**Three-finger adaptive hand for grasping research**

**Who needs it and why**
- Robotics laboratories study how a hand with fewer motors than joints can take up the shape of an object.
- They need an underactuated robotic hand that a researcher can open, alter and repair.
- Volume: 5 a year.

**What it must do**
- Three fingers with three joints each, nine in all. Every joint bends at least 85° from straight.
- Four independent commands. Each moves the whole hand in its own pattern, and the patterns add.
- When one phalanx meets the object, the others keep closing. No touch or joint sensors.
- Hold a 0.12 kg rigid foam piece, 50 to 80 mm across, between the fingertips.
- Close fully from open, empty, within 1 s.

**Size and mass**
- Base within 170 × 130 mm. Open fingers may overhang it.
- No more than 400 mm high in any pose.
- Under 1.7 kg, so that a small arm can carry it.

**What it must fit**
- Stands on a bench, or bolts to our arm adapter: four M3 screws on a 90 mm square, with at least 4 mm of thread.
- Supply: 6 V, at most 58 W with everything stalled. The supply cable has a two-pole plug at 3.96 mm pitch, and the stop switch is in that cable.
- Controller: outside the hand, with a nine-pole plug at 2 mm pitch. It sends four position pulses and reads four voltages.

**Environment**
- Indoors, dry, on a bench. Short sessions with frequent changes by hand.

**Cost**
- Material, bought parts and outside work under €1,200 a hand.
- No money for tooling.

**Design reasoning**

**Nine joints on 58 W**

The power limit settles the number of motors. A mini servo that gives 1.5 N m at stall draws 2.4 A at 6 V. Nine of them would draw 130 W, while four draw 57.6 W. So each of the four commands gets one servo, and each servo has to pull on all three fingers. I count on a third of the stall torque, 0.5 N m, for continuous work.

The fingers must adapt, so a servo can't be geared rigidly to them. Sliding pulleys could share the pull, but a finger takes in 26 mm of cord (5 mm radius × 297° of bend), and each sliding stage would need that much travel. Bevel differentials do the same job in place, and model-car units are cheap. The servo drives the case of a first differential. One output winds the lone finger's tendon. The other drives a second differential, which serves the two opposing fingers. The torque splits into a half and two quarters, so with equal 12 mm drum cores the lone finger pulls as hard as the pair: 250 / 6.2 = 40 N against 2 × 20 N.

**Four layers on one small base**

One such drive, with its servo, two shaft lines and outboard bearings, covers about 83 × 129 mm. Four in a two-by-two field would need 166 × 258 mm, far over the base limit. I stack them instead. The plates are 150 mm circles cut to 113 mm.

The servo stands upright in its layer. Its bracket is 47.5 mm high, which fits a 48.5 mm clear bay and gives a pitch of 52 mm. The top bay is 73 mm, because the rollers that turn the tendons hang 27 mm below the palm's face. In a 52 mm bay they would reach below the shafts, which lie 31 mm above each frame. The palm then lies at 243 mm.

Four M3 tie rods on the adapter's 90 mm square clamp everything. A long nut in each foot takes the rod from above and leaves 4.5 mm of thread for the adapter.

Every tendon must pass the drums above it. I stagger the drums by 3.5 mm from layer to layer, so a passing tendon clears the next drum's face by 1.3 mm. Windows in the frames let the tendons through. The pair's shafts have a long flat, so one shaft suits all four drum positions.

**Fingers that open wide enough**

The finger bases sit at 22 mm either side of the middle. Upright fingers there would stand only 24 mm apart, face to face, and they bend only inward. I lean each base 45° outward, which opens the straight fingertips to well over 150 mm. The two paired elbows leave a 22 mm gap, through which the 21 mm lone fingertip passes when the hand closes on nothing.

Each finger is a chain of printed forks at 26 mm pitch. A 3 mm stainless axle crosses each joint. A brass bush pressed through the next fork's tongue runs on it and carries four free acetal pulleys. The tendon loops once round its pulley, and each fork floor guides it through a ceramic eyelet. A wedge on the floor stops the tongue both at straight and at full bend, 95° at the first joint and 101° at the others. The thin covers therefore carry no stop load. A strip of 0.8 mm rubber, 9 mm wide, is let into the face of each tip cover and runs up over the fingertip's end. Front and back tip covers are alike, so both have one.

The pulley radii make the patterns. The first has 5 mm everywhere and closes the hand. The other three mix 3, 4 and 5 mm with reversed wraps. Weighted by the torque split, the four patterns are mutually orthogonal, so each command adds something that the others can't give.

An extension spring of 0.63 N/mm on a 5.6 mm arm straightens each joint with 20 N mm/rad. Idle tendons would go slack and leave their grooves, so elastic threads in the fingertip draw them aside.

**What the servo must pull**

Friction at the loops is the uncertain part. I assume that 80, 71 and 63 % of the drum's pull reach the first, second and third joints.

- Closing empty: at 101° plus preload the last joint needs 20 × 1.9 = 38 N mm, or 38 / (5 × 0.63) = 12 N of pull. The pair sets the torque: 12 × 6.2 × 4 = 0.30 N m, under the rated 0.5.
- Gripping: 0.12 kg at a friction of 0.4 needs 1.5 N a side. With the first joint bent 29° and the contact 67 mm away, the lone finger gives (5 × 40 × 0.8 − 13) / 67 = 2.2 N.
- Shafts: at stall the lone tendon pulls 121 N between bearings 28 mm apart, which gives at most 850 N mm. With the torque of 750 N mm that is equivalent to √(850² + 0.75 × 750²) = 1,070 N mm. A 4 mm shaft with a flat 1.5 mm from its axis has a section modulus of 5.2 mm³, so it bears about 205 MPa. Type 303 stainless typically yields at about 240, but only 190 is guaranteed, and the 3.2 mm clip groove bears about 200 from the torque alone. So the shafts aren't shown to survive a stall: they need bar of a higher certified yield, worked out at that groove with bending.

The gears are acetal, module 0.8 with 32 teeth. I estimate 19 MPa at their roots at the rated torque and 57 at stall, against a yield of 65. A stall has to stay rare, so each servo's branch is to have a resettable fuse that trips at 2 A, and a shunt that lets the controller stop at 0.8 A. Neither is in the board's model yet.

**Five a year, no tooling**

Moulds are out at this volume. Frames, supports, forks and covers are printed in ABS, with bearing seats and dowel holes reamed afterwards. Aluminium plates would be stiffer, but five of them add about 0.4 kg and use up the whole mass margin.

The soft frames cost me gear mesh. Dowels set the centre distances, a block on the servo bracket is screwed to the first differential's upright, and three ribs stiffen each frame under the second. Gears, drums and pulleys are cut from acetal bar, rollers and bushes from brass, and spacer tubes are sawn aluminium. The fingertips' pads are cut from rubber sheet. Servos, differentials, bearings, pins and clips are catalogue parts.

**Wiring and assembly**

The servo leads run down through slots in the frames to a small connector board on the bottom frame. It also takes the laboratory's supply and signal plugs. A cable tie holds the outside leads.

Each layer is built on its own frame. The first shaft line and the bracket go on first, then the stay screw, then the second shaft line, which covers that screw. The servo gear and transfer gear are slid into mesh last. The upper layers are lowered over the rods, then the palm with its fingers, and the nuts are tightened. The tendons are tied with the fingers straight on their stops, and the covers snap on. The rubber pads are glued into the tip covers last. A finger is opened by pulling off its back covers and spreading its front ones. Lifting out a lower layer means untying the tendons that pass through the frames above it.

**Check against the brief**

- Nine joints, at least 85°: met, 95° at the least.
- Four adding patterns: met by the pulley radii.
- Closing on after contact, without sensors: provided by the differentials; to be tested on real objects.
- 50 to 80 mm pieces: the opening is met, over 150 mm against 80; the hold is to be tested.
- 0.12 kg: to be tested in every pose. With curled fingers the sum gives 2.2 N against 1.5. With the pair upright and fully extended, the lever is 90 mm and the pair gives only about 1.4 N at the rated torque, so bare covers with a friction of 0.4 would fall just short. The fingertips therefore have rubber pads: at 1.4 N a side the piece holds from a friction of 1.18 / (2 × 1.4) = 0.42, which rubber on dry foam should exceed. This hold and the full fold are to be tested with the pads on.
- Closing in 1 s: to be tested. The stroke is 240° at 330°/s, slowed to 80 % by the final load: 0.9 s.
- Base: met, 150 × 113 mm within 170 × 130.
- Height: met, 358 mm of 400 with a finger upright.
- Mass: estimated at 1.3 kg; to be weighed.
- Adapter: met, 90 mm square with 4.5 mm of thread against 4.
- Supply and plugs: 6 V and the sockets at 3.96 and 2 mm are met. The power isn't shown: 57.6 W against 58 leaves no room for scatter in the servos' stall current, which must be measured, and limited if it is higher.
- Cost: not costed; material, parts and outside work have to be priced against €1,200. Printing, bar stock, hobby servos and model-car differentials serve it, and nothing needs a mould.

Three more weak spots stay open. At stall I estimate that the second gear mesh opens by 0.56 mm of its 1.6 mm working depth, so the second support needs a stay like the bracket's. A finger folded right in by hand frees more cord than the elastic takes up, until the first servo winds it in; the threads need more travel. The lone fingertip has only 0.5 mm a side between the elbows, so joint play and print tolerances have to be added up, and the elbows slimmed if these come to more.

design.py (build123d, millimetres) builds the pieces and their assembly, and ends with product, the parts list, where each made piece names the folder of its shop programs. Its other words: bodies: what moves as one, the first standing still; joins: how the copies of a body hold; joints: a tree, each at 0 in the pose drawn; flexible: thin and springy; stops: copies that meet at the end of a range; couples: gears, screws, belts and cables; springs: their two ends; cables: drawn only; order: each copy with the way it comes from, and how far; show: about six seconds of the product at work; prop: only held or worked on; yearly: how many are made in a year; spec: the ratings, loads, sizes and flows of such a product; drives: what moves each axis; tools: tool points with their payload. Part 1 of 2:

FILE: design.py
"""Three-finger underactuated hand: nine tendon-driven joints, moved in four patterns by a stack of four drive layers."""

import math

from build123d import *


# ---- Stack
PLATE_D = 150
PLATE_W = 113
PLATE_T = 3.5
PLATE_CORNER = 5
ROD_SQUARE = 90
ROD_HOLE = 3.4
ROD_L = 247
ROD_TOP = 252
ROD_FUNNEL = 6.4
FOOT_D = 19
FOOT_H = 10.5
NUT_AF = 5.5
NUT_WELL_D = 10
NUT_WELL = 9
FOOT_NUT_L = 8  # a long nut: the rod takes its upper half, an M3 screw from a bench or an arm's adapter the lower
LAYER_PITCH = 52
TOP_BAY = 73
TUBE_D = 12.7
TUBE_WALL = 1.2
TUBE_SEAT = 1.5  # depth
TUBE_MOUTH_D = 14.4  # of the seat's lead-in
SPIGOT_D = 9.9
SPIGOT_H = 4
POCKET = 1  # depth of the other seats in a frame
FIT = 0.2  # play a side between printed pieces
NUB_D = 6
NUB_H = 3
NUBS = [(-13, -68), (-52, -5)]
WASHER_D = 15
WASHER_T = 1
SCREW_HOLE = 3.2
M2_HOLE = 2.2
PILOT = 2.3  # for 2.9 mm thread-forming screws
SMALL_PILOT = 1.7  # for 2.2 mm ones
SMALL_HOLE = 2.5
PILOT_DEPTH = 8.5
HEAD_ROOM_D = 5.9
LEAD_SLOT = (39, 32.5, 14, 6)  # x, y, length, width
TIE_SLOT = (1.6, 3.6)  # a cable tie through two of them holds the supply and signal leads
TIE_SLOTS = [(3, 69.5), (13, 69.5)]
DOWEL = (3, 8)  # dowels in jig-reamed holes set the gears' centre distances
DOWEL_Z = -3.2
DOWEL_SEAT = 2.97
DOWEL_DEPTH = 5.5  # above the frame
DOWEL_POINT = 0.9  # the drill's
DOWEL_HOLE = 3.03
FRAME_RIB = (49, 2.4, 5.2)  # ribs under a frame keep the second differential in mesh: length, width, depth
FRAME_RIB_GAP = 3.1  # from the screws of its support

# ---- Drive layer; z = 0 is the top of its frame
SHAFT_H = 31
MODULE = 0.8
TEETH = 32
GEAR_W = 6.5
BACKLASH = 0.12
PRESSURE_ANGLE = 20
CENTRES = MODULE * TEETH
PAIR_X = -23
LONE_X = PAIR_X + CENTRES
SERVO_X = LONE_X + CENTRES
LONE_Y = -21.5  # middle of the first differential's support
GEAR_AT = 5  # from a support's middle to its gear
HUB_D = 15
HUB_L = 5
TRANSFER_HUB_L = 6
SET_SCREW = (2.5, 6)
SUPPORT_L = 51
SUPPORT_W = 20
SUPPORT_BASE = 9
SUPPORT_RELIEF = 1
UPRIGHT_T = 8
UPRIGHT_W = 18
UPRIGHT_STEP = 17
GUSSET = 4
END_HOLE = (1.25, 3)  # radius, depth
SUPPORT_DOWEL_X = 6
BEARING_BORE = 4  # F684ZZ
BEARING_D = 9
BEARING_SEAT = 8.93  # a press in ABS, up to the flange
BEARING_W = 4
BEARING_FLANGE = (10.3, 1)
BEARING_RING_D = 5.6
BEARING_BALLS = (7.4, 1.4)
LEAD_IN = 0.3
POST_W = 18
POST_T = 6
POST_FOOT = (23, 8.5, 8)  # width, thickness, height
POST_SCREWS = 16
PAIR_POST_Y = 49
LONE_POST_Y = 63
SHAFT_D = 3.99  # g6: it slides into its bearings by hand
SHAFT_BORE = 4.03
SHAFT_FLAT = 1.5  # from the axis
SHAFT_IN = 6  # from a support's middle to the shaft's inner end
SHAFT_DRIVE_L = 9
SHAFT_GROOVE = (3.2, 9.8, 0.65)  # diameter, start, width, for an E-clip DIN 6799
SHAFTS = {"pair": (50, 23, 41), "lone": (43, 21, 34), "transfer": (33, 24, 33)}  # length, start and end of the set screw's flat
DRUMS = {"pair": 20, "lone": 28}  # flanges
DRUM_CORE = 12  # alike on all drums: the lone finger gets twice the torque, so it pulls as hard as the two that it opposes
DRUM_W = 4
DRUM_GROOVE = 2
KNOT_HOLE = 1  # the tendon goes through it and is tied round the hub
KNOT_R = 8.6
LANE_STEP = 3.5  # the layers' drums are staggered, so that a tendon passes those above it
TRACKS = {"a": (2, 3, 1, 0), "b": (3, 2, 1, 0), "c": (3, 2, 1, 0)}  # each layer's place in the stagger, counted outward
PAIR_LANE = 28.5
LONE_LANE = 49.5
WINDOW = (16, 13.5)
TENDON_D = 0.4

# ---- Differential, a model-car unit
DIFF_D = 21
DIFF_NOSE_D = 13
DIFF_Z = (-14.5, -12, -4)  # nose, start and end of the taper
DIFF_SPIGOT_D = 10.4
CASE_GEAR_BORE = 10.5
DIFF_BOLTS = 16.4
DIFF_ROOM_D = 13
DIFF_CROSS = -2
DIFF_PIN_D = 2
DIFF_HUB_D = 7
DIFF_END = 15.6
SIDE_GEAR_D = 9.6
PINION_D = 6

# ---- Mini servo and its bracket
SERVO_L = 32.4
SERVO_W = 16.8
SERVO_EARS = 44.4
SERVO_EAR_T = 2.5
SERVO_HOLES = (39.6, 9)
SERVO_UP = 8
SERVO_DOWN = 23
SERVO_AXIS = 8.4  # from the nearer end of the case
SERVO_COLLAR = (12, 1.6)
SERVO_LEAD = 19  # behind the ears
SPLINE = (25, 5.9, 5.4)  # standard servo spline: teeth, tip and root diameter
SPLINE_GRIP = 0.02  # a side
SPLINE_TOP = 13.4
SERVO_GEAR_AT = -LONE_Y - GEAR_AT - GEAR_W
SERVO_HUB = (11, 1.5)
SERVO_MID = SERVO_AXIS - SERVO_L / 2
BRACKET = (22, 20, 47.5)
BRACKET_FOOT = (29, 27, 8)
BRACKET_SCREWS = [(14.4, 4.5), (-6.5, 23.3)]
BRACKET_DOWELS = [(14.4, 23.3), (-6.5, 13)]
BRACKET_PAD = 7
BRACKET_RIB = (2, 22)  # four ribs centre the servo's case: diameter, spacing
STAY = (7.8, 18)  # a block on the bracket, screwed to the first support's upright, keeps the servo gear in mesh: length, height
STAY_Z = 17.5
STAY_SCREW_Z = 22
LEAD_GROOVE = (4.4, 3)  # the servo's lead slides in along it: width, height

# ---- Wing spacer
WING_TUBE_D = 14
WING_R = (66.5, 70.5)
WING_ARC = 30
WING_H = 43
WING_FOOT = (65, 72, 7)
WING_SCREW_AT = (68.5, -62)  # radius, angle

# ---- Palm, tendon guides and finger bases
SITES = {"a": (22, 0, 0), "b": (-22, -28, 180), "c": (-22, 28, 180)}  # x, y, the way the finger leans; the lone fingertip passes between the other two bases
LEAN = 45
ELBOW_D = 34
ELBOW_R = 20
RIM_D = 41
RIM_H = 2
RIM_SUNK = 2.5
RIM_BOLTS = 36.2
RIM_PILOT = 1.6
PALM_BOSS = 4
PALM_BOSS_D = 45.5
PAD_CORNERS = [(20, -20), (-3, -34), (-36, -14)]  # a raised web joins the three rims and lies flush with them
PAD_HOLLOW = 2  # of its edge from rim to rim
FLARE = [(-2.5, -2.5, 5.5, 10.3), (8.5, -1.5, 2, 6.75)]  # the tendons' way into a base: z, from x, to x, half width
PALM_SLOT = (10.8, 24)
GUIDE_X = {"a": 14.8, "b": -26.5, "c": -26.5}  # of the rollers' grooves, between the drums and the bases
GUIDE_W = 20
GUIDE_CHEEK = 3
GUIDE_PIN_SEAT = 1.55  # a drop of epoxy at the outer faces holds each pin
GUIDE_ROLLER_D = 4.2
GUIDE_ROOT_D = 2.8
GUIDE_GROOVE = 2  # round, and so wide that a tendon may run on askew
GUIDE_GROOVE_AT = 6
GUIDE_RUN = 8  # the highest tendon's run under the palm
GUIDE_STEP = 4
GUIDE_EDGE = 3
ROLLER_BORE = 1.6  # every roller turns on a hardened pin of PIN_D
BASE_ROLLER_R = 3  # to the tendon's centre
BASE_ROLLER_GROOVE = 1.2
BAR_Z = -17.5  # the base rollers' bar, below the first axle
CRADLE_PLAY = 0.3
GROOVE_W = 1
SIDE_SCREW_SEAT = 15.4
SIDE_SCREW_WELL = 4.4
FLANGE_SCREW = (1.6, 8)
FLANGE_SCREWS = 25.4  # apart
FLANGE_HOLE = (1.8, 3.6)  # diameter, countersink
FLANGE_PILOT = (1.25, 7)  # diameter, depth

# ---- Finger; z runs along it, +x is its back, and each fork's origin is the axle that it carries
PITCH = 26
BEND = (95, 101, 101)
POSE = {"a": (29, 6, 75), "b": (9, 34, 30), "c": (3, 15, 25)}
FORK_D = 15
FORK_W = 18.4
CHEEK_T = 1.6
FLOOR_Z = -11.5
FLOOR_T = 2.2
SHOULDER_Z = -4
EAR_W = 9
EAR_TOP = 4
TONGUE_T = 4.8
NECK = (5.4, 8.3)  # above the pulleys the tongue is thicker: thickness, length
BRIDGE_RELIEF = (2.2, 10)  # it clears the front cover's bridge at full bend: radius, height above the axle
TONGUE_HUB_R = 5.2
HEEL = -55  # the tongue's heel ends in a radial face at this angle, which rests on the wedge of the fork below when the joint is straight
WEDGE_BACK = 4.4
WEDGE_PLAY = 0.3  # round the hub and the spring
FLANGE_D = 31
FLANGE_T = 2.2
RIB = (1.3, 0.9)  # it stands in the seam between the covers: width, height
CATCH = (2.8, 0.5, -10, -2.5)  # groove for the covers' barbs: reach from the middle, depth, start, end
CATCH_PLAY = 0.1
BARB = 0.42
BARB_RAMP = 1.2
AXLE_BORE = 3
AXLE_D = 2.94
AXLE_SEAT = 2.9
AXLE_HEAD = (3.5, 0.4)  # it stops the axle with its grooves in the slits beside the cheeks
AXLE_GROOVE = (2.3, 6.75, 0.65)  # diameter, start from the middle, width, for an E-clip DIN 6799
BUSH_D = 3.95
BUSH_SEAT = 3.9
BUSH_L = 13.3  # pressed through the tongue, it is the joint's bearing and carries all four pulleys
PULLEY_BORE = 4
PULLEY_W = 2
PULLEY_LIP = 0.5  # above the tendon's centre
LANES = (5.65, 3.55, -3.55, -5.65)
LANE_ORDER = {"a": 1, "b": -1, "c": 1}
EYELET = (1.5, 0.6, 2, 0.3)  # a ceramic one is glued into each hole in a fork's floor: diameter, throat, flange and its thickness
EYELET_MOUTH = 1.25
EYELET_SEAT = 1.55
SHARE = {"a": 2, "b": 1, "c": 1}  # the differentials' split of a layer's pull
# Tendon radius at each joint, one row a pattern; a minus is a reversed wrap. Times SHARE, the rows are mutually orthogonal.
PATTERNS = [
    {"a": (5, 5, 5), "b": (5, 5, 5), "c": (5, 5, 5)},
    {"a": (-3, -3, 4), "b": (4, -4, 5), "c": (3, 5, -5)},
    {"a": (3, -4, 3), "b": (3, -3, -5), "c": (-3, -5, 5)},
    {"a": (5, -3, -3), "b": (-3, -3, 5), "c": (4, 4, -3)},
]
SPRING_D = 2.8
SPRING_WIRE = 0.45
SPRING_ARM = 5.6  # 0.63 N/mm on this arm give 20 N mm/rad
SPRING_SLOT = 3
PIN_D = 1.5
PIN_L = 18
PIN_HOLE = 1.5  # a push fit; the covers shut the pin in
PIN_Z = -6.8
TAKE_UP_AT = (-5.6, -1)  # x and z of a second pin in the fingertip, for the elastic threads that keep the tendons taut
ELASTIC_D = 0.5
COVER_W = 21
COVER_D = (19.6, 17.2)  # over the crown, at the sides
COVER_Z = (-11.3, 4, 13.3)  # bottom, start of the rounding, top
COVER_CORNER = 1.2
COVER_TAPER = 1
COVER_WALL = 1.2
COVER_PLAY = 0.05
COVER_BACK_Z = 9.5
COVER_LIP_Z = 10.6
COVER_RELIEF = (0.4, 6.4)  # the next tongue never touches the back cover: gap, width
COVER_BRIDGE_Z = -8
COVER_WINDOW = 13.8
SEAM = 1.6
TIP_DOME = [(1.5, COVER_D[0] / 2, COVER_D[1] / 2, COVER_W / 2, COVER_CORNER), (4.5, 9.5, 8.2, 10.3, 1.8), (7.5, 8.4, 7, 9.7, 2.6), (10, 6.5, 5.3, 8.5, 2.6), (11.6, 4.3, 3.5, 7, 1.8), (12.3, 2.4, 2, 5.4, 0.8)]  # z, crown, side, half width, corner
TIP_ROOM = [(1.5, COVER_W / 2 - COVER_WALL, FORK_D / 2 + COVER_PLAY), (5, 8.6, 6.8), (8, 7.2, 5.2), (10.3, 5, 2.5)]  # z, half width, depth
TIP_PAD_W = 9
TIP_PAD = [(9, COVER_Z[0]), (9, 1.46), (8.71, 4.32), (7.69, 7.11), (5.93, 9.42), (3.92, 10.89), (2.12, 11.55)]  # x and z of the rubber pad's back, 0.8 under the dome's crown
TIP_CHEEK_TOP = 1

# ---- Connector board, the end of the servo leads
BOARD = (46, 36, 1.6)
BOARD_CORNER = 2
BOARD_AT = (13, 48)
BOARD_HOLES = (38, 28)
BOARD_LIFT = 4
BOARD_BOSS = (7, 4)
POLE = 2.54
HEADER_PIN = 0.64
SOCKETS = [(13.5 - 9 * k, -2) for k in range(4)]
SIGNAL_AT = (4.5, 13)
SIGNAL_POLES = (9, 2)  # count, pitch
INLET_AT = (-11, 13)
INLET_POLE = 3.96
PLUG_Z = (3.2, 15.5)
WIRE_D = 1
TWIST = 16

# ---- Test block
BLOCK = (160, 42, 37)  # length, width of the leg, height
BLOCK_FOOT = (72, 69)
BLOCK_AT = (12.5, -68, 304)  # its near right lower corner

# ---- Worked out
LAYERS = range(4)  # from the top
FRAME_Z = [FOOT_H + PLATE_T + LAYER_PITCH * (3 - k) for k in LAYERS]
PALM_Z = FRAME_Z[0] + TOP_BAY
RODS = [(x * ROD_SQUARE / 2, y * ROD_SQUARE / 2) for x, y in ((1, -1), (1, 1), (-1, 1), (-1, -1))]
SUPPORTS = [(LONE_X, LONE_Y), (PAIR_X, 0)]
SUPPORT_SCREWS = SUPPORT_L - UPRIGHT_T
POSTS = {"a": Pos(LONE_X, -LONE_POST_Y) * Rot(0, 0, 180), "b": Pos(PAIR_X, -PAIR_POST_Y) * Rot(0, 0, 180), "c": Pos(PAIR_X, PAIR_POST_Y)}
WING_SCREW = tuple(WING_SCREW_AT[0] * f(math.radians(WING_SCREW_AT[1])) for f in (math.cos, math.sin))
FRAME_SCREWS = [
    *[(x, y + s * SUPPORT_SCREWS / 2) for x, y in SUPPORTS for s in (-1, 1)],
    *[tuple((p * Pos(s * POST_SCREWS / 2, POST_FOOT[1] / 2)).position)[:2] for p in POSTS.values() for s in (-1, 1)],
    *[(SERVO_X + x, y) for x, y in BRACKET_SCREWS],
]
FRAME_RIB_Y = [end * SUPPORT_SCREWS / 2 + side * (FRAME_RIB_GAP + FRAME_RIB[1] / 2) for end, side in ((-1, -1), (1, -1), (1, 1))]
STAY_FACE = UPRIGHT_W / 2 - CENTRES  # from the servo's axis
SUPPORT_DOWELS = [(s * SUPPORT_DOWEL_X, s * SUPPORT_SCREWS / 2) for s in (-1, 1)]
DOWELS = [*[(x + dx, y + dy) for x, y in SUPPORTS for dx, dy in SUPPORT_DOWELS], *[(SERVO_X + x, y) for x, y in BRACKET_DOWELS]]
BOARD_SCREWS = [(BOARD_AT[0] + x * BOARD_HOLES[0] / 2, BOARD_AT[1] + y * BOARD_HOLES[1] / 2) for x in (-1, 1) for y in (-1, 1)]
WIND_R = (DRUM_CORE + TENDON_D) / 2
DRUM_SCREW_Z = (DRUM_W + HUB_L) / 2
TRANSFER_SCREW_Z = GEAR_W + TRANSFER_HUB_L / 2
GUIDE_R = (GUIDE_ROOT_D + TENDON_D) / 2
GUIDE_ROLLER_L = GUIDE_W - 2 * (GUIDE_CHEEK + FIT)
FLANK = HEEL - max(BEND)  # the tongue's front flank leaves its hub at this angle, and lies on the wedge at full bend
CHEEK_IN = FORK_W / 2 - CHEEK_T
FINGER_ON_BASE = Pos(ELBOW_R, 0, RIM_H) * Rot(0, LEAN, 0) * Pos(-ELBOW_R, 0, -FLOOR_Z)
BAR_IN_BASE = (FINGER_ON_BASE * Pos(BASE_ROLLER_R, 0, BAR_Z)).position
ON_FLANGE = [Pos(s * FLANGE_SCREWS / 2, 0, FLOOR_Z) for s in (-1, 1)]
DRUM_Y = {f: [way * (first + LANE_STEP * k) for k in LAYERS] for f, way, first in (("a", -1, LONE_LANE), ("b", -1, PAIR_LANE), ("c", 1, PAIR_LANE))}
RUN_Z = [-PLATE_T - GUIDE_RUN - GUIDE_STEP * (3 - k) for k in LAYERS]
# Guides under the palm: the tendons' x, and (y, z) of the four pins. Finger a needs a second one under its base.
GUIDES = {f: (GUIDE_X[f], [(y - math.copysign(GUIDE_R, y), z - GUIDE_R) for y, z in zip(DRUM_Y[f], RUN_Z)]) for f in SITES}
GUIDES["base"] = (SITES["a"][0] + BAR_IN_BASE.X - BASE_ROLLER_R, [(y - GUIDE_R, z + GUIDE_R) for y, z in zip(LANES, RUN_Z)])
LOW = (Align.CENTER, Align.CENTER, Align.MIN)
HIGH = (Align.CENTER, Align.CENTER, Align.MAX)


def polar(r, degrees):
    return r * math.cos(math.radians(degrees)), r * math.sin(math.radians(degrees))


def outline(points, plane=Plane.XY):
    """A closed sketch through points."""
    with BuildSketch(plane) as sketch:
        with BuildLine():
            Polyline(points, close=True)
        make_face()
    return sketch.sketch


def turned(profile):
    """A solid about z from (r, z) points."""
    with BuildPart() as part:
        revolve(outline(profile, Plane.XZ), Axis.Z)
    return part.part


# ---------------------------------------------------------------- finger

def wedge(bend):
    """The stop on a fork's floor: the next tongue's heel meets its back when the joint is straight, and its flank the slope at that bend"""
    floor, facing, heel = FLOOR_Z + FLOOR_T, FLANK + bend, math.tan(math.radians(HEEL))
    peak = polar(TONGUE_HUB_R / math.cos(math.radians(facing - HEEL)), HEEL)
    toe = peak[0] + (peak[1] - floor) * math.tan(math.radians(facing))
    with BuildPart() as part:
        extrude(outline([peak, (toe, floor), (WEDGE_BACK, floor), (WEDGE_BACK, WEDGE_BACK * heel)], Plane.XZ), TONGUE_T / 2, both=True)
        with Locations(Rot(90, 0, 0)):
            Hole(TONGUE_HUB_R + WEDGE_PLAY)
        with Locations((SPRING_ARM, 0, PIN_Z)):
            Box(SPRING_D + 2 * WEDGE_PLAY, SPRING_SLOT, FORK_D, mode=Mode.SUBTRACT)
    return part.part


def tongue_outline():
    """About its axle: a straight back that ends in the heel, the hub, and a slanted front flank."""
    half, top, leave = FORK_D / 2, FLOOR_Z + PITCH, polar(TONGUE_HUB_R, FLANK)
    knee = leave[1] + (half + leave[0]) / math.tan(math.radians(FLANK))
    with BuildSketch(Plane.XZ) as sketch:
        with BuildLine():
            Polyline(leave, (-half, knee), (-half, top), (half, top), (half, 0))
            CenterArc((0, 0), half, 0, HEEL)
            Line(polar(half, HEEL), polar(TONGUE_HUB_R, HEEL))
            CenterArc((0, 0), TONGUE_HUB_R, HEEL, FLANK - HEEL)
        make_face()
    return sketch.sketch


def fork(bend, tongue):
    """Floor and two cheeks, with ears and a wedge for a joint that bends so far (the tip has none); below them a tongue, or the base's flange."""
    top = EAR_TOP if bend else TIP_CHEEK_TOP
    with BuildPart() as part:
        with BuildSketch(Plane.XZ) as cheek:
            with Locations((0, FLOOR_Z)):
                Rectangle(FORK_D, (SHOULDER_Z if bend else top) - FLOOR_Z, align=(Align.CENTER, Align.MIN))
                Rectangle(EAR_W, top - FLOOR_Z, align=(Align.CENTER, Align.MIN))
            fillet(cheek.vertices().group_by(Axis.Y)[-1], 3 if bend else 1)
        extrude(amount=FORK_W / 2, both=True)
        with Locations((0, 0, FLOOR_Z)):
            Box(RIB[0], FORK_W + 2 * RIB[1], top - FLOOR_Z, align=LOW)
        with Locations((0, 0, FLOOR_Z + FLOOR_T)):
            Box(FORK_D, 2 * CHEEK_IN, PITCH, align=LOW, mode=Mode.SUBTRACT)
        reach, depth, start, end = CATCH
        with Locations((0, 0, start)):
            with GridLocations(reach + RIB[0] / 2, FORK_W, 2, 2):
                Box(reach - RIB[0] / 2, 2 * depth, end - start, align=LOW, mode=Mode.SUBTRACT)
        if tongue:
            extrude(Pos(0, 0, -PITCH) * tongue_outline(), TONGUE_T / 2, both=True)
            with Locations(Pos(0, -TONGUE_T / 2, -PITCH) * Rot(90, 0, 0)):
                CounterSinkHole(BUSH_SEAT / 2, BUSH_SEAT / 2 + LEAD_IN, TONGUE_T, 90)
            with Locations((0, 0, FLOOR_Z)):
                Box(FORK_D, *NECK, align=HIGH)
            with Locations(Pos(-FORK_D / 2, 0, BRIDGE_RELIEF[1] - PITCH) * Rot(90, 0, 0)):
                Hole(BRIDGE_RELIEF[0], NECK[0])
            root = SPRING_ARM - SPRING_D / 2
            leave = Vector(0, -PITCH) + Vector(polar(root, -max(BEND)))
            with BuildSketch(Plane.XZ):  # the spring's groove, round the axle and up through the floor
                with BuildLine():
                    Polyline((root, -PITCH), (root, PIN_Z), (FORK_D, PIN_Z), (FORK_D, -PITCH - FORK_D), (-FORK_D, -PITCH - FORK_D), leave + Vector(polar(FORK_D, -max(BEND) - 90)), leave)
                    RadiusArc(leave, (root, -PITCH), -root)
                make_face()
            extrude(amount=SPRING_SLOT / 2, both=True, mode=Mode.SUBTRACT)
        else:
            with Locations((0, 0, FLOOR_Z)):
                Cylinder(FLANGE_D / 2, FLANGE_T, align=HIGH)
            chamfer(part.faces().sort_by(Axis.Z)[0].edges(), 0.4)
            with Locations(*ON_FLANGE):
                CounterSinkHole(FLANGE_HOLE[0] / 2, FLANGE_HOLE[1] / 2, FLANGE_T, 90)
        with BuildSketch(Plane.XZ):
            with Locations((SPRING_ARM, PIN_Z), *([] if bend else [TAKE_UP_AT])):
                Circle(PIN_HOLE / 2)
            if bend:
                Circle(AXLE_SEAT / 2)
        extrude(amount=FORK_W, both=True, mode=Mode.SUBTRACT)
        if bend:
            add(wedge(bend))
            with BuildSketch(Plane.XZ.offset(FORK_W / 2 - AXLE_HEAD[1])):
                Circle(AXLE_HEAD[0] / 2 + FIT / 2)
            extrude(amount=CHEEK_T, mode=Mode.SUBTRACT)
        with Locations(*[(0, y, FLOOR_Z + FLOOR_T) for y in LANES]):
            Hole(EYELET_SEAT / 2, FLOOR_T + FLANGE_T)
    return part.part


def make_base_fork():
    return fork(BEND[0], tongue=False)


def make_middle_fork():
    return fork(BEND[1], tongue=True)


def make_tip_fork():
    return fork(None, tongue=True)


def make_eyelet():
    """Its flange's seat lies on z = 0; the bore is one smooth arc from mouth to mouth."""
    d, throat, flange, t = EYELET
    high, low = (EYELET_MOUTH / 2, t), (EYELET_MOUTH / 2, -FLOOR_T)
    with BuildPart() as part:
        with BuildSketch(Plane.XZ):
            with BuildLine():
                Polyline(high, (flange / 2, t), (flange / 2, 0), (d / 2, 0), (d / 2, -FLOOR_T), low)
                ThreePointArc(low, (throat / 2, (t - FLOOR_T) / 2), high)
            make_face()
        revolve(axis=Axis.Z)
    return part.part


def cover_section(z, crown, side, half, corner):
    """The half on +x of a phalanx's section: flat sides and a crowned face."""
    with BuildSketch(Plane.XY.offset(z)) as section:
        with BuildLine():
            Polyline((side, -half), (SEAM / 2, -half), (SEAM / 2, half), (side, half))
            ThreePointArc((side, half), (crown, 0), (side, -half))
        make_face()
        fillet(section.vertices().group_by(Axis.X)[-1], corner)
    return section.sketch


def arch(plane, half, spring, top, taper):
    """An upright band, 2 x half wide, whose sides curve in by taper between the heights spring and top."""
    with BuildSketch(plane) as band:
        with BuildLine():
            Polyline((0, top), (0, 2 * FLOOR_Z), (half, 2 * FLOOR_Z), (half, spring))
            TangentArc((half, spring), (half - taper, top), tangent=(0, 1))
            Line((half - taper, top), (0, top))
        make_face()
        mirror(about=Plane.YZ)
    return band.sketch


def barbs(square=False):
    """The two barbs inside a cover, with a lead-in toward the seam. Their backs slope at 45 degrees, so that a pull of 30 N takes the cover off;
    those of the open front cover are square, as a fingertip spreads its horns."""
    reach, _, start, end = CATCH
    wall = COVER_W / 2 - COVER_WALL
    root = reach - CATCH_PLAY + (0 if square else wall - FORK_W / 2)
    with BuildPart() as part:
        extrude(outline([(SEAM / 2, wall), (SEAM / 2 + BARB_RAMP, wall - BARB), (root if square else root - BARB, wall - BARB), (root, wall)], Plane.XY.offset(start)), end - start, dir=(0, 0, 1))
        extrude(outline([(wall, start), (wall, end), (wall - BARB, end - BARB), (wall - BARB, start + BARB)], Plane.YZ), root, dir=(1, 0, 0), mode=Mode.INTERSECT)
        with Locations((0, 0, PIN_Z)):  # a gap for the spring pin's end
            Box(FORK_D, COVER_W, PIN_D + 0.3, mode=Mode.SUBTRACT)
        mirror(about=Plane.XZ)
    return part.part


def cover(front):
    """A cover of a base or middle fork, its face on +x. The front one is open above a bridge, for the next tongue."""
    bottom, spring, top = COVER_Z
    crown, edge = COVER_D[0] / 2, spring if front else COVER_BACK_Z
    with BuildPart() as part:
        extrude(cover_section(bottom, crown, COVER_D[1] / 2, COVER_W / 2, COVER_CORNER), top - bottom, dir=(0, 0, 1))
        extrude(arch(Plane.YZ, COVER_W / 2, spring, top, COVER_TAPER), crown, mode=Mode.INTERSECT)
        with BuildSketch(Plane.XZ):
            with BuildLine():
                TangentArc((SEAM / 2, top), (crown, edge), tangent=(1, 0))
                Polyline((crown, edge), (crown + 1, edge), (crown + 1, top + 1), (SEAM / 2, top + 1), (SEAM / 2, top))
            make_face()
        extrude(amount=COVER_W, both=True, mode=Mode.SUBTRACT)
        if front:
            with BuildSketch(Plane.XZ):  # room for the cheeks alone: round them the horns stay thick
                with Locations((0, bottom)):
                    Rectangle(FORK_D + 2 * COVER_PLAY, SHOULDER_Z + FIT - bottom, align=(Align.CENTER, Align.MIN))
                    Rectangle(EAR_W + 2 * FIT, EAR_TOP + FIT - bottom, align=(Align.CENTER, Align.MIN))
            extrude(amount=COVER_W / 2 - COVER_WALL, both=True, mode=Mode.SUBTRACT)
            with BuildSketch(Plane.YZ):
                with Locations((0, COVER_BRIDGE_Z)):
                    RectangleRounded(COVER_WINDOW, PITCH, 1.5, align=(Align.CENTER, Align.MIN))
            extrude(amount=crown + 1, mode=Mode.SUBTRACT)
            with Locations(Rot(-90, 0, 0)):  # the axle passes the seam on this side
                Cylinder(AXLE_HEAD[0] / 2 + FIT / 2, COVER_W, align=LOW, mode=Mode.SUBTRACT)
        else:
            room = arch(Plane.YZ, COVER_W / 2 - COVER_WALL, spring, top + 0.5, COVER_TAPER)
            extrude(room, FORK_D / 2 + COVER_PLAY, mode=Mode.SUBTRACT)
            extrude(room.split(Plane.XY.offset(COVER_LIP_Z)), crown, dir=(1, 0, 0), mode=Mode.SUBTRACT)
            with Locations((0, 0, PIN_Z)):
                Box(FORK_D + 2 * COVER_RELIEF[0], COVER_RELIEF[1], PITCH, align=LOW, mode=Mode.SUBTRACT)
        add(barbs(square=front))
    return part.part


def make_back_cover():
    return cover(front=False)


def make_front_cover():
    return cover(front=True)


def make_tip_cover():
    straight = TIP_DOME[0][0] - COVER_Z[0]
    with BuildPart() as part:
        loft([cover_section(*row) for row in TIP_DOME])
        extrude(cover_section(*TIP_DOME[0]), straight, dir=(0, 0, -1))
        rooms = [outline([(0, -half), (depth, -half), (depth, half), (0, half)], Plane.XY.offset(z)) for z, half, depth in TIP_ROOM]
        loft(rooms, ruled=True, mode=Mode.SUBTRACT)
        extrude(rooms[0], straight, dir=(0, 0, -1), mode=Mode.SUBTRACT)
        seat = [*TIP_PAD, (TIP_PAD[-1][0], PITCH), (PITCH, PITCH), (PITCH, -PITCH), (TIP_PAD[0][0], -PITCH)]
        extrude(outline(seat, Plane.XZ), TIP_PAD_W / 2 + COVER_PLAY, both=True, mode=Mode.SUBTRACT)
        add(barbs())
    return part.part


def make_tip_pad():
    """A strip of rubber sheet, bent over the fingertip; its face keeps to the crown of the cover's dome."""
    face = [(crown, z) for z, crown, *_ in reversed(TIP_DOME)]
    with BuildPart() as part:
        extrude(outline([*TIP_PAD, *face, (COVER_D[0] / 2, COVER_Z[0])], Plane.XZ), TIP_PAD_W / 2, both=True)
    return part.part


def make_axle():
    """Its head lies on -z."""
    (d, start, width), (head, sunk), end = AXLE_GROOVE, AXLE_HEAD, FORK_W / 2
    with BuildPart() as part:
        Cylinder(AXLE_D / 2, FORK_W)
        chamfer(part.edges().group_by(Axis.Z)[-1], LEAD_IN)
        with Locations((0, 0, -end)):
            Cylinder(head / 2, sunk, align=LOW)
        with BuildSketch(Plane.XZ):
            with Locations((d / 2, start), (d / 2, -start - width)):
                Rectangle(1, width, align=Align.MIN)
        revolve(axis=Axis.Z, mode=Mode.SUBTRACT)
    return part.part


def make_bush():
    with BuildPart() as part:
        Cylinder(BUSH_D / 2, BUSH_L)
        Hole(AXLE_BORE / 2)
        chamfer(part.edges().filter_by(GeomType.CIRCLE), 0.15)
    return part.part


def pulley(radius, bore=PULLEY_BORE, groove=GROOVE_W):
    """An idle pulley that holds its tendon at that radius."""
    with BuildPart() as part:
        Cylinder(radius + PULLEY_LIP, PULLEY_W)
        with BuildSketch(Plane.XZ):
            with Locations((radius - TENDON_D / 2, 0)):
                Rectangle(1, groove, align=(Align.MIN, Align.CENTER))
        revolve(axis=Axis.Z, mode=Mode.SUBTRACT)
        Hole(bore / 2)
    return part.part


def make_small_pulley():
    return pulley(3)


def make_medium_pulley():
    return pulley(4)


def make_large_pulley():
    return pulley(5)


def make_spring(bend):
    """A return spring as it lies round the tongue of a joint bent so far: a coil with a loop at each end, side by side on the pins."""
    loop = (SPRING_D - SPRING_WIRE) / 2
    slack = loop - (SPRING_WIRE + PIN_D) / 2
    beyond = Rot(0, -bend, 0) * Pos(0, 0, PITCH)
    low, high = Pos(SPRING_ARM, 0, PIN_Z + slack), beyond * Pos(SPRING_ARM, 0, PIN_Z - slack)
    with BuildPart() as part:
        with BuildSketch() as coil:
            with Locations((SPRING_ARM, 0)):
                Circle(SPRING_D / 2)
                Circle(SPRING_D / 2 - SPRING_WIRE, mode=Mode.SUBTRACT)
        revolve(axis=-Axis.Y, revolution_arc=bend)
        extrude(coil.sketch, PIN_Z + slack + loop)
        extrude(Rot(0, -bend, 0) * coil.sketch, PITCH + PIN_Z - slack - loop)
        for end, side in ((low, 1), (high, -1)):
            with Locations(end * Pos(0, side * 0.3, 0) * Rot(90, 0, 0)):
                Torus(loop, SPRING_WIRE / 2)
            with Locations(end * Pos(0, side * 0.7, side * (loop + 0.05))):
                Box(SPRING_WIRE, 1.1, SPRING_WIRE)
    return part.part


def make_finger_base():
    with BuildPart() as part:
        with Locations((0, 0, RIM_H)):
            Cylinder(RIM_D / 2, RIM_H + RIM_SUNK, align=HIGH)
        chamfer(part.edges().filter_by(GeomType.CIRCLE), 0.4)
        bend = Axis((ELBOW_R, 0, RIM_H), (0, 1, 0))
        with BuildSketch(Plane.XY.offset(RIM_H).rotated((0, 0, 180))):
            Circle(ELBOW_D / 2)
        revolve(axis=bend, revolution_arc=LEAN)
        loft([outline([(near, -half), (far, -half), (far, half), (near, half)], Plane.XY.offset(z)) for z, near, far, half in FLARE], ruled=True, mode=Mode.SUBTRACT)
        seat, room = FINGER_ON_BASE * Pos(0, 0, -FLANGE_T), BASE_ROLLER_R + PULLEY_LIP + CRADLE_PLAY
        with Locations(seat * Pos(0, 0, FLOOR_Z)):
            Cylinder(FLANGE_D / 2 + FIT, FLANGE_T + 1, align=LOW, mode=Mode.SUBTRACT)
        with Locations(*[FINGER_ON_BASE * Pos(BASE_ROLLER_R, s * (LANES[0] + LANES[1]) / 2, BAR_Z) for s in (-1, 1)]):  # a cradle for each two rollers
            Cylinder(room, 2 * PULLEY_W + CRADLE_PLAY, rotation=(90, 0, 0), mode=Mode.SUBTRACT)
            Box(2 * room, 2 * PULLEY_W + CRADLE_PLAY, 2 * room, align=LOW, mode=Mode.SUBTRACT)
        with Locations(*[Pos(BAR_IN_BASE) * Rot(90 * s, 0, 0) * Pos(0, 0, SIDE_SCREW_SEAT) for s in (-1, 1)]):  # the side screws shut the rollers' bar in
            Cylinder(SIDE_SCREW_WELL / 2, 3, align=LOW, mode=Mode.SUBTRACT)
            Hole(ROLLER_BORE / 2, SIDE_SCREW_SEAT)
        with Locations(*[seat * place for place in ON_FLANGE]):
            Hole(FLANGE_PILOT[0] / 2, FLANGE_PILOT[1])
        with Locations((0, 0, RIM_H)):
            with PolarLocations(RIM_BOLTS / 2, 4):
                Cylinder(RIM_PILOT / 2, RIM_H + RIM_SUNK, align=HIGH, mode=Mode.SUBTRACT)
    return part.part


def make_base_roller():
    """It turns a tendon by its finger's lean"""
    return pulley(BASE_ROLLER_R, ROLLER_BORE, BASE_ROLLER_GROOVE)


def make_guide_roller():
    """It turns a tendon under the palm; origin in the groove"""
    with BuildPart() as part:
        with Locations((0, 0, GUIDE_CHEEK + FIT - GUIDE_GROOVE_AT)):
            Cylinder(GUIDE_ROLLER_D / 2, GUIDE_ROLLER_L, align=LOW)
        chamfer(part.edges().filter_by(GeomType.CIRCLE), LEAD_IN)
        with BuildSketch(Plane.XZ):
            with Locations(((GUIDE_ROOT_D + GUIDE_GROOVE) / 2, 0)):
                Circle(GUIDE_GROOVE / 2)
        revolve(axis=Axis.Z, mode=Mode.SUBTRACT)
        Hole(ROLLER_BORE / 2)
    return part.part


# ---------------------------------------------------------------- stack

def plate():
    """A plate with its top at z = 0, still without the rods' holes."""
    with BuildPart() as part:
        with BuildSketch() as shape:
            Circle(PLATE_D / 2)
            Rectangle(PLATE_W, PLATE_D + 1, mode=Mode.INTERSECT)
            fillet(shape.vertices().filter_by(lambda v: abs(v.Y) > 1), PLATE_CORNER)
        extrude(amount=-PLATE_T)
        chamfer(part.edges().group_by(Axis.Z)[-1], 0.4)
    return part.part


def spigots():
    """They centre the tubes under a plate"""
    with BuildPart() as part:
        with Locations(*[(x, y, -PLATE_T) for x, y in RODS]):
            Cylinder(SPIGOT_D / 2, SPIGOT_H, align=HIGH)
        chamfer(part.edges().group_by(Axis.Z)[0], 1)
        with Locations(*[Pos(x, y, -PLATE_T - SPIGOT_H) * Rot(180, 0, 0) for x, y in RODS]):
            CounterSinkHole(ROD_HOLE / 2, ROD_FUNNEL / 2, SPIGOT_H, 90)
    return part.part


def make_palm():
    with BuildPart() as part:
        add(plate())
        add(spigots())
        with BuildSketch() as pad:
            with BuildLine():
                lone, near, back = PAD_CORNERS
                SagittaArc(near, lone, PAD_HOLLOW)
                Polyline(lone, (lone[0], 0), (back[0], 0), back, near)
            make_face()
            mirror(about=Plane.XZ)
            with Locations(*[(x, y) for x, y, _ in SITES.values()]):
                Circle(RIM_D / 2 + FIT, mode=Mode.SUBTRACT)
            fillet(pad.vertices().filter_by(lambda v: abs(v.Y) > 1), LEAD_IN)
        extrude(amount=RIM_H, dir=(0, 0, 1))
        with BuildSketch(Plane.XY.offset(-PLATE_T)):
            with Locations(*[(x, y) for x, y, _ in SITES.values()]):
                Circle(PALM_BOSS_D / 2)
            Rectangle(PLATE_W, 2 * (PAIR_POST_Y - FIT), mode=Mode.INTERSECT)
            with Locations(*RODS):
                Circle(TUBE_MOUTH_D / 2, mode=Mode.SUBTRACT)
        extrude(amount=-PALM_BOSS)
        with Locations(*[p * Pos(0, POST_FOOT[1] - 0.5, -PLATE_T) for p in POSTS.values()]):  # they hold the tall posts' heads
            Cylinder(NUB_D / 2, NUB_H, align=HIGH)
        for x, pins in GUIDES.values():
            (tip_y, tip_z), (root_y, _) = pins[0], pins[-1]
            out = math.copysign(GUIDE_EDGE, root_y - tip_y)
            first = x - GUIDE_GROOVE_AT
            with BuildSketch(Plane.YZ.offset(first), Plane.YZ.offset(first + GUIDE_W - GUIDE_CHEEK)) as cheek:
                with BuildLine():
                    Polyline((tip_y - out, -PLATE_T), (tip_y - out, tip_z - GUIDE_EDGE), (tip_y + out, tip_z - GUIDE_EDGE), (root_y + 1.2 * out, -PLATE_T - GUIDE_RUN), (root_y + 1.2 * out, -PLATE_T), close=True)
                make_face()
                fillet(cheek.vertices().group_by(Axis.Y)[0], 2)
            extrude(amount=GUIDE_CHEEK, dir=(1, 0, 0))
            with BuildSketch(Plane.YZ.offset(first)):
                with Locations(*pins):
                    Circle(GUIDE_PIN_SEAT / 2)
            extrude(amount=GUIDE_W, mode=Mode.SUBTRACT)
        for f, (x, y, _) in SITES.items():
            with Locations((x, y)):
                Hole(RIM_D / 2 + FIT, RIM_SUNK)
                with PolarLocations(RIM_BOLTS / 2, 4):
                    Hole(M2_HOLE / 2, PLATE_T + PALM_BOSS)
            with BuildSketch():
                with Locations((GUIDES["base" if f == "a" else f][0] + 2.5, y + math.copysign(1.5, y) * bool(y))):
                    RectangleRounded(*PALM_SLOT, 2)
            extrude(amount=-PLATE_T - PALM_BOSS, mode=Mode.SUBTRACT)
        with Locations(*RODS):
            Hole(ROD_HOLE / 2)
    return part.part


def frame(below, slots):
    """A layer's frame with what it carries underneath: seats for tubes, supports, posts and bracket, windows for tendons, and slots (x, y, length, width)."""
    with BuildPart() as part:
        add(plate())
        add(below)
        with Locations(*[(PAIR_X - SUPPORT_W / 2, y, -PLATE_T) for y in FRAME_RIB_Y]):
            Box(*FRAME_RIB, align=(Align.MIN, Align.CENTER, Align.MAX))
        with Locations(*RODS):
            CounterSinkHole(TUBE_D / 2 + FIT, TUBE_MOUTH_D / 2, TUBE_SEAT, 90)
        with BuildSketch():
            with Locations(*SUPPORTS):
                with GridLocations(0, SUPPORT_SCREWS, 1, 2):
                    Rectangle(SUPPORT_W + 2 * FIT, UPRIGHT_T + 2 * FIT)
            with Locations(*[p * Pos(0, POST_FOOT[1] / 2) for p in POSTS.values()]):
                Rectangle(POST_FOOT[0] + 2 * FIT, POST_FOOT[1] + 2 * FIT)
            with Locations(*[(SERVO_X + x, y) for x, y in BRACKET_SCREWS]):
                Rectangle(BRACKET_PAD + 2 * FIT, BRACKET_PAD + 2 * FIT)
        extrude(amount=-POCKET, mode=Mode.SUBTRACT)
        with BuildSketch():
            with Locations(*[(GUIDE_X[f], sum(DRUM_Y[f]) / 4) for f in SITES]):
                Rectangle(*WINDOW)
            for x, y, length, width in slots:
                with Locations((x, y)):
                    RectangleRounded(length, width, min(length, width) / 3)
            with Locations(*FRAME_SCREWS, WING_SCREW):
                Circle(SCREW_HOLE / 2)
            with Locations(*DOWELS):
                Circle(DOWEL_HOLE / 2)
        extrude(amount=-PLATE_T, mode=Mode.SUBTRACT)
        with Locations(*RODS):
            Hole(ROD_HOLE / 2)
    return part.part


def make_frame():
    with BuildPart() as below:
        add(spigots())
        with Locations(*[(x, y, -PLATE_T) for x, y in NUBS]):
            Cylinder(NUB_D / 2, NUB_H, align=HIGH)
    return frame(below.part, [LEAD_SLOT])


def make_bottom_frame():
    with BuildPart() as below:
        with Locations(*[(x, y, -PLATE_T) for x, y in RODS]):
            Cylinder(FOOT_D / 2, FOOT_H, align=HIGH)
        chamfer(below.edges().group_by(Axis.Z)[0], 0.6)
        with Locations(*[(x, y, -PLATE_T - FOOT_H) for x, y in RODS]):
            Cylinder(NUT_WELL_D / 2, NUT_WELL, align=LOW, mode=Mode.SUBTRACT)
        with Locations(*[(x, y, -PLATE_T) for x, y in BOARD_SCREWS]):
            Cylinder(BOARD_BOSS[0] / 2, BOARD_BOSS[1], align=HIGH)
    with BuildPart() as part:
        add(frame(below.part, [(*at, *TIE_SLOT) for at in TIE_SLOTS]))
        with Locations(*BOARD_SCREWS):
            Hole(PILOT / 2)
    return part.part


def spacer(bay):
    with BuildPart() as part:
        with BuildSketch():
            Circle(TUBE_D / 2)
            Circle(TUBE_D / 2 - TUBE_WALL, mode=Mode.SUBTRACT)
        extrude(amount=bay - PLATE_T + TUBE_SEAT)
        chamfer(part.edges().filter_by(GeomType.CIRCLE).group_by(SortBy.RADIUS)[-1], 0.3)
    return part.part


def make_spacer():
    return spacer(LAYER_PITCH)


def make_long_spacer():
    return spacer(TOP_BAY)


def make_wing_spacer():
    """The top bay's printed spacer, with a wing that shields the servo gear; origin on the stack's axis."""
    with BuildPart() as part:
        for inner, outer, height in ((*WING_R, WING_H), WING_FOOT):
            with BuildSketch(Plane.XZ.rotated((0, 0, -45))):
                with Locations((inner, 0)):
                    Rectangle(outer - inner, height, align=Align.MIN)
            revolve(axis=-Axis.Z, revolution_arc=WING_ARC)
        fillet(part.edges().group_by(Axis.Z)[-1].sort_by(Axis.X)[0], 8)
        fillet(part.edges().filter_by(Axis.Z).filter_by(lambda e: e.length < WING_H / 2 and e.center().Z < WING_FOOT[2]).sort_by(Axis.X)[:2], 1.4)
        with Locations(RODS[0]):
            Cylinder(WING_TUBE_D / 2, TOP_BAY - PLATE_T, align=LOW)
            Cylinder(TUBE_D / 2, TUBE_SEAT, align=HIGH)
            Hole(TUBE_D / 2 - TUBE_WALL, TOP_BAY)
        with BuildSketch(Plane.XZ.offset(PLATE_D / 2)):  # a driver reaches the servo gear's screw through the larger hole
            with Locations((SERVO_X, SHAFT_H)):
                Circle(2.75)
            with Locations((SERVO_X - 6, SHAFT_H)):
                Circle(1)
        extrude(amount=-WING_H / 2, mode=Mode.SUBTRACT)
        with Locations(WING_SCREW):
            Hole(PILOT / 2, WING_FOOT[2])
    return part.part


def seat_mouths(part):
    """The edges of a piece's bearing seats."""
    return part.edges().filter_by(GeomType.CIRCLE).filter_by(lambda edge: math.isclose(edge.radius, BEARING_SEAT / 2))


def make_support():
    inner = SUPPORT_L / 2 - UPRIGHT_T
    with BuildPart() as part:
        with BuildSketch(Plane.XZ):
            with Locations((0, -POCKET)):
                Rectangle(SUPPORT_W, UPRIGHT_STEP + POCKET, align=(Align.CENTER, Align.MIN))
            Rectangle(UPRIGHT_W, SHAFT_H, align=(Align.CENTER, Align.MIN))
            with Locations((0, SHAFT_H)):
                Circle(UPRIGHT_W / 2)
                Circle(BEARING_SEAT / 2, mode=Mode.SUBTRACT)
        extrude(amount=SUPPORT_L / 2, both=True)
        with BuildSketch(Plane.YZ) as gap:
            with Locations((0, SUPPORT_BASE)):
                Rectangle(2 * inner, 2 * SHAFT_H, align=(Align.CENTER, Align.MIN))
            chamfer(gap.vertices().group_by(Axis.Y)[0], GUSSET)
            with Locations((0, SUPPORT_RELIEF)):
                Rectangle(2 * inner, 2 * UPRIGHT_T, align=(Align.CENTER, Align.MAX))
        extrude(amount=SUPPORT_W, both=True, mode=Mode.SUBTRACT)
        with Locations((0, 0, -POCKET)):
            with GridLocations(0, SUPPORT_SCREWS, 1, 2):
                Hole(PILOT / 2, PILOT_DEPTH)
        with Locations(*SUPPORT_DOWELS):
            Hole(DOWEL_SEAT / 2, DOWEL_DEPTH)
            with Locations((0, 0, DOWEL_DEPTH)):
                Cone(DOWEL_SEAT / 2, 0, DOWEL_POINT, align=LOW, mode=Mode.SUBTRACT)
        with Locations(*[Pos(0, s * SUPPORT_L / 2, SHAFT_H) * Rot(90, 0, 0) for s in (-1, 1)]):  # room for the flange of the transfer shaft's second bearing
            Hole(BEARING_FLANGE[0] / 2 + FIT, BEARING_FLANGE[1])
        with GridLocations(SUPPORT_W / 2, 0, 2, 1):
            Hole(SCREW_HOLE / 2, SUPPORT_BASE)
        with Locations(*[Pos(s * SUPPORT_W / 4, -s * SUPPORT_L / 2, GUSSET) * Rot(90, 0, 0) for s in (-1, 1)]):
            Hole(*END_HOLE)
        with Locations(*[Pos(0, s * SUPPORT_SCREWS / 2, STAY_SCREW_Z) * Rot(0, 90, 0) for s in (-1, 1)]):  # for the stay screw, whichever way round the support stands
            Hole(SCREW_HOLE / 2)
        chamfer(seat_mouths(part), LEAD_IN)
    return part.part


def post(bay):
    """An outboard bearing post from frame to frame; its inner face lies on y = 0."""
    width, thick, high = POST_FOOT
    top = bay - PLATE_T - FIT
    corner = (Align.CENTER, Align.MIN, Align.MIN)
    with BuildPart() as part:
        Box(POST_W, POST_T, top, align=corner)
        with Locations((0, 0, -POCKET)):
            Box(width, thick, high + POCKET, align=corner)
        with Locations((0, 0, top - high)):
            Box(width, thick, high, align=corner)
        chamfer(part.edges().group_by(Axis.Z)[0], 0.4)
        with Locations(Pos(0, 0, SHAFT_H) * Rot(90, 0, 0)):
            Hole(BEARING_SEAT / 2)
        chamfer(seat_mouths(part), LEAD_IN)
        with Locations((0, thick / 2, -POCKET)):
            with GridLocations(POST_SCREWS, 0, 2, 1):
                Hole(PILOT / 2, PILOT_DEPTH - 0.5)
    return part.part


def make_post():
    with BuildPart() as part:
        add(post(LAYER_PITCH))
        with Locations((0, POST_FOOT[1] / 2, LAYER_PITCH - PLATE_T)):  # the screw heads of the layer above steady its head
            with GridLocations(POST_SCREWS, 0, 2, 1):
                Hole(HEAD_ROOM_D / 2, NUB_H)
    return part.part


def make_tall_post():
    with BuildPart() as part:
        add(post(TOP_BAY))
        with Locations((0, POST_FOOT[1] - 0.5, TOP_BAY - PLATE_T)):
            Hole(NUB_D / 2 + FIT, NUB_H + 0.4)
    return part.part


def make_servo_bracket():
    """Origin on the frame, under the servo's axis; the ears bear on y = 0."""
    width, depth, height = BRACKET
    with BuildPart() as part:
        Box(width, depth, height, align=(Align.CENTER, Align.MIN, Align.MIN))
        fillet(part.edges().filter_by(Axis.Y).group_by(Axis.Z)[-1], 1.5)
        with Locations((-width / 2, 0, 0)):
            Box(*BRACKET_FOOT, align=Align.MIN)
        with Locations(*BRACKET_SCREWS):
            Box(BRACKET_PAD, BRACKET_PAD, POCKET, align=HIGH)
            Hole(PILOT / 2, PILOT_DEPTH)
        with BuildSketch(Plane.XZ):
            with Locations((0, SHAFT_H + SERVO_MID)):
                Rectangle(SERVO_W + 2 * FIT, SERVO_L + 2 * FIT)
            with Locations((0, SHAFT_H + SERVO_AXIS)):
                Rectangle(LEAD_GROOVE[0], LEAD_GROOVE[1] + FIT, align=(Align.CENTER, Align.MIN))
        extrude(amount=-BRACKET_FOOT[1], mode=Mode.SUBTRACT)
        with Locations(*BRACKET_DOWELS):
            Hole(DOWEL_SEAT / 2, BRACKET_FOOT[2])
        with Locations((STAY_FACE, 0, STAY_Z)):
            Box(STAY[0], UPRIGHT_T, STAY[1], align=(Align.MIN, Align.CENTER, Align.MIN))
        with Locations(Pos(STAY_FACE, 0, STAY_SCREW_Z) * Rot(0, -90, 0)):
            Hole(PILOT / 2, PILOT_DEPTH)
        with Locations(Pos(0, 0, SHAFT_H + SERVO_MID) * Rot(90, 0, 0)):
            with GridLocations(SERVO_W + BRACKET_RIB[0], BRACKET_RIB[1], 2, 2):
                add(rod(BRACKET_RIB[0], 1 - depth, -1))
            with GridLocations(SERVO_HOLES[1], SERVO_HOLES[0], 2, 2):
                Hole(SMALL_PILOT / 2, PILOT_DEPTH)
        with BuildSketch(Plane.XY.offset(height)):  # notch for the lead
            with Locations((0, depth)):
                RectangleRounded(8, 12, 2)
        extrude(amount=-SUPPORT_BASE, mode=Mode.SUBTRACT)
    return part.part


# ---------------------------------------------------------------- transmission

def gear_teeth():
    """Involute teeth, the first on +x."""
    pitch = CENTRES / 2
    base, root, tip = pitch * math.cos(math.radians(PRESSURE_ANGLE)), pitch - 1.25 * MODULE, pitch + MODULE
    involute = lambda r: math.degrees(math.sqrt((r / base) ** 2 - 1) - math.acos(base / r))
    half = lambda r: 90 / TEETH - math.degrees(BACKLASH / 2 / pitch) + involute(pitch) - involute(r)
    with BuildSketch() as teeth:
        with BuildLine():
            for k in range(TEETH):
                at = 360 * k / TEETH
                for s in (-1, 1):
                    Line(polar(root, at + s * half(base)), polar(base, at + s * half(base)))
                    ThreePointArc(*[polar(r, at + s * half(r)) for r in (base, pitch, tip)])
                Line(polar(tip, at - half(tip)), polar(tip, at + half(tip)))
                Line(polar(root, at + half(base)), polar(root, at + 360 / TEETH - half(base)))
        make_face()
    return teeth.sketch


def spline_points(grip=0):
    teeth, tip, root = SPLINE
    return [polar((root if k % 2 else tip) / 2 - grip, 180 * k / teeth) for k in range(2 * teeth)]

def make_servo_gear():
    with BuildPart() as part:
        extrude(gear_teeth(), GEAR_W)
        Cylinder(SERVO_HUB[0] / 2, GEAR_W + SERVO_HUB[1], align=LOW)
        chamfer(part.edges().group_by(Axis.Z)[-1], 0.4)
        extrude(outline(spline_points(SPLINE_GRIP)), SPLINE_TOP - SERVO_GEAR_AT, mode=Mode.SUBTRACT)
        Hole(SCREW_HOLE / 2)
    return part.part


def make_case_gear():
    with BuildPart() as part:
        extrude(gear_teeth(), GEAR_W)
        Hole(CASE_GEAR_BORE / 2)
        with PolarLocations(DIFF_BOLTS / 2, 4):
            Hole(M2_HOLE / 2)
    return part.part


def set_screw_hole(z):
    """M2.5, from +x into the bore."""
    return Pos(0, 0, z) * Rot(0, 90, 0) * Solid.make_cylinder(SET_SCREW[0] / 2, HUB_D / 2)


def make_transfer_gear():
    with BuildPart() as part:
        extrude(gear_teeth(), GEAR_W)
        Cylinder(HUB_D / 2, GEAR_W + TRANSFER_HUB_L, align=LOW)
        chamfer(part.edges().group_by(Axis.Z)[-1], 0.4)
        Hole(SHAFT_BORE / 2)
        add(set_screw_hole(TRANSFER_SCREW_Z), mode=Mode.SUBTRACT)
    return part.part


def drum(kind):
    """Origin in the middle of the groove; the hub lies on +z."""
    flange = DRUMS[kind]
    with BuildPart() as part:
        Cylinder(flange / 2, DRUM_W)
        Cylinder(HUB_D / 2, DRUM_W / 2 + HUB_L, align=LOW)
        chamfer(part.edges().group_by(Axis.Z)[-1], 0.4)
        with BuildSketch(Plane.XZ):
            with Locations((DRUM_CORE / 2, 0)):
                Rectangle(flange, DRUM_GROOVE, align=(Align.MIN, Align.CENTER))
        revolve(axis=Axis.Z, mode=Mode.SUBTRACT)
        Hole(SHAFT_BORE / 2)
        add(set_screw_hole(DRUM_SCREW_Z), mode=Mode.SUBTRACT)
        with Locations((-KNOT_R, 0, 0)):
            Cylinder(KNOT_HOLE / 2, DRUM_W, align=LOW, mode=Mode.SUBTRACT)
    return part.part


def make_pair_drum():
    return drum("pair")


def make_lone_drum():
    return drum("lone")


def shaft(kind):
    """From its inner end at z = 0: a flat for the side gear, a clip groove, and a flat for the set screw."""
    length, start, end = SHAFTS[kind]
    d, at, width = SHAFT_GROOVE
    with BuildPart() as part:
        Cylinder(SHAFT_D / 2, length, align=LOW)
        chamfer(part.edges().filter_by(GeomType.CIRCLE), 0.3)
        with BuildSketch(Plane.XZ):
            with Locations((d / 2, at)):
                Rectangle(1, width, align=Align.MIN)
        revolve(axis=Axis.Z, mode=Mode.SUBTRACT)
        for low, high in ((0, SHAFT_DRIVE_L), (start, end)):
            with Locations((SHAFT_FLAT, 0, low)):
                Box(1, SHAFT_BORE, high - low, align=(Align.MIN, Align.CENTER, Align.MIN), mode=Mode.SUBTRACT)
    return part.part


def make_pair_shaft():
    return shaft("pair")


def make_lone_shaft():
    return shaft("lone")


def make_transfer_shaft():
    return shaft("transfer")


def make_differential_case():
    nose, taper, barrel = DIFF_Z
    bore, room, half = DIFF_HUB_D / 2 + 0.05, DIFF_ROOM_D / 2, 5
    with BuildPart() as part:
        add(turned([(bore, nose), (DIFF_NOSE_D / 2, nose), (DIFF_NOSE_D / 2, taper), (DIFF_D / 2, barrel), (DIFF_D / 2, GEAR_AT), (DIFF_SPIGOT_D / 2, GEAR_AT),
                    (DIFF_SPIGOT_D / 2, GEAR_AT + GEAR_W + 1), (bore, GEAR_AT + GEAR_W + 1), (bore, DIFF_CROSS + half), (room, DIFF_CROSS + half), (room, DIFF_CROSS - half), (bore, DIFF_CROSS - half)]))
        with Locations(Pos(0, 0, DIFF_CROSS) * Rot(0, 90, 0)):
            Cylinder(DIFF_PIN_D / 2, DIFF_ROOM_D + 2)  # cross pin
        with Locations((0, 0, GEAR_AT)):
            with PolarLocations(DIFF_BOLTS / 2, 4):
                Hole(1, 6.5)  # M2
    return part.part


def side_gear(way):
    cross, r, back = way * DIFF_CROSS, SIDE_GEAR_D / 2, PINION_D / 2
    with BuildPart() as part:
        add(turned([(0, cross + 0.6 * back), (0.6 * r, cross + 0.6 * back), (r, cross + back), (r, cross + 4.9), (DIFF_HUB_D / 2, cross + 4.9), (DIFF_HUB_D / 2, DIFF_END), (0, DIFF_END)]))
        with Locations((0, 0, SHAFT_IN - FIT)):
            Cylinder(SHAFT_BORE / 2 + 0.01, DIFF_END, align=LOW, mode=Mode.SUBTRACT)
            with Locations((SHAFT_FLAT + 0.02, 0, 0)):
                Box(1, SHAFT_BORE, SHAFT_DRIVE_L, align=(Align.MIN, Align.CENTER, Align.MIN))
    return part.part


def make_long_side_gear():
    return side_gear(1)


def make_short_side_gear():
    return side_gear(-1)


def make_differential_pinion():
    r, back, bore = PINION_D / 2 - 0.1, SIDE_GEAR_D / 2, DIFF_PIN_D / 2 + 0.02
    return turned([(bore, 0.6 * back), (0.6 * r, 0.6 * back), (r, back), (r, back + 0.9), (bore + 0.3, back + 1.5), (bore, back + 1.5)])


def make_servo_case():
    with BuildPart() as part:
        with Locations((SERVO_MID, 0, -SERVO_DOWN)):
            Box(SERVO_L, SERVO_W, SERVO_UP + SERVO_DOWN, align=LOW)
        fillet(part.edges().filter_by(Axis.Z), 1)
        with BuildSketch():
            with Locations((SERVO_MID, 0)):
                RectangleRounded(SERVO_EARS, SERVO_W, 1.5)
                with GridLocations(*SERVO_HOLES, 2, 2):
                    Circle(SMALL_HOLE / 2, mode=Mode.SUBTRACT)
        extrude(amount=SERVO_EAR_T)
        with Locations((0, 0, SERVO_UP)):
            Cylinder(SERVO_COLLAR[0] / 2, SERVO_COLLAR[1], align=LOW)
            with Locations((SERVO_MID, 0, 0)):
                Cylinder(SERVO_COLLAR[0] / 3, SERVO_COLLAR[1], align=LOW)
        with Locations((0, 0, SERVO_UP + SERVO_COLLAR[1])):
            Hole(SPLINE[1] / 2 + 0.05, 6)
    return part.part


def make_servo_output():
    collar = SERVO_UP + SERVO_COLLAR[1]
    with BuildPart() as part:
        with Locations((0, 0, collar)):
            Cylinder(SPLINE[1] / 2, 5.95, align=HIGH)
        extrude(outline(spline_points(), Plane.XY.offset(collar)), SPLINE_TOP - collar)
        with Locations((0, 0, SPLINE_TOP)):
            Hole(1.5, 6.5)  # M3
    return part.part


def make_bearing_outer():
    """The flange's seat lies on z = 0, the ring on +z."""
    d, t = BEARING_FLANGE
    bore = BEARING_RING_D / 2 + 0.05
    with BuildPart() as part:
        add(turned([(bore, -t), (d / 2, -t), (d / 2, 0), (BEARING_D / 2, 0), (BEARING_D / 2, BEARING_W - t - 0.2), (BEARING_D / 2 - 0.2, BEARING_W - t), (bore, BEARING_W - t)]))
        with Locations((0, 0, BEARING_W / 2 - t)):
            Cylinder(BEARING_BALLS[0] / 2 + 0.05, BEARING_BALLS[1] + 0.1, mode=Mode.SUBTRACT)
    return part.part


def make_bearing_inner():
    with BuildPart() as part:
        with Locations((0, 0, BEARING_W / 2 - BEARING_FLANGE[1])):
            Cylinder(BEARING_RING_D / 2, BEARING_W)
            Cylinder(BEARING_BALLS[0] / 2, BEARING_BALLS[1])
        Hole(BEARING_BORE / 2)
    return part.part


# ---------------------------------------------------------------- electrics and test block

def poles(count, pitch=POLE):
    return [((k - (count - 1) / 2) * pitch, 0) for k in range(count)]


def make_connector_board():
    with BuildPart() as part:
        with BuildSketch():
            RectangleRounded(*BOARD[:2], BOARD_CORNER)
            with GridLocations(*BOARD_HOLES, 2, 2):
                Circle(SCREW_HOLE / 2, mode=Mode.SUBTRACT)
            for places, pins, d in ((SOCKETS, poles(3), 1.2), ([SIGNAL_AT], poles(*SIGNAL_POLES), 0.75), ([INLET_AT], poles(2, INLET_POLE), 1.7)):
                with Locations(*places):
                    with Locations(*pins):
                        Circle(d / 2, mode=Mode.SUBTRACT)
        extrude(amount=BOARD[2])
    return part.part
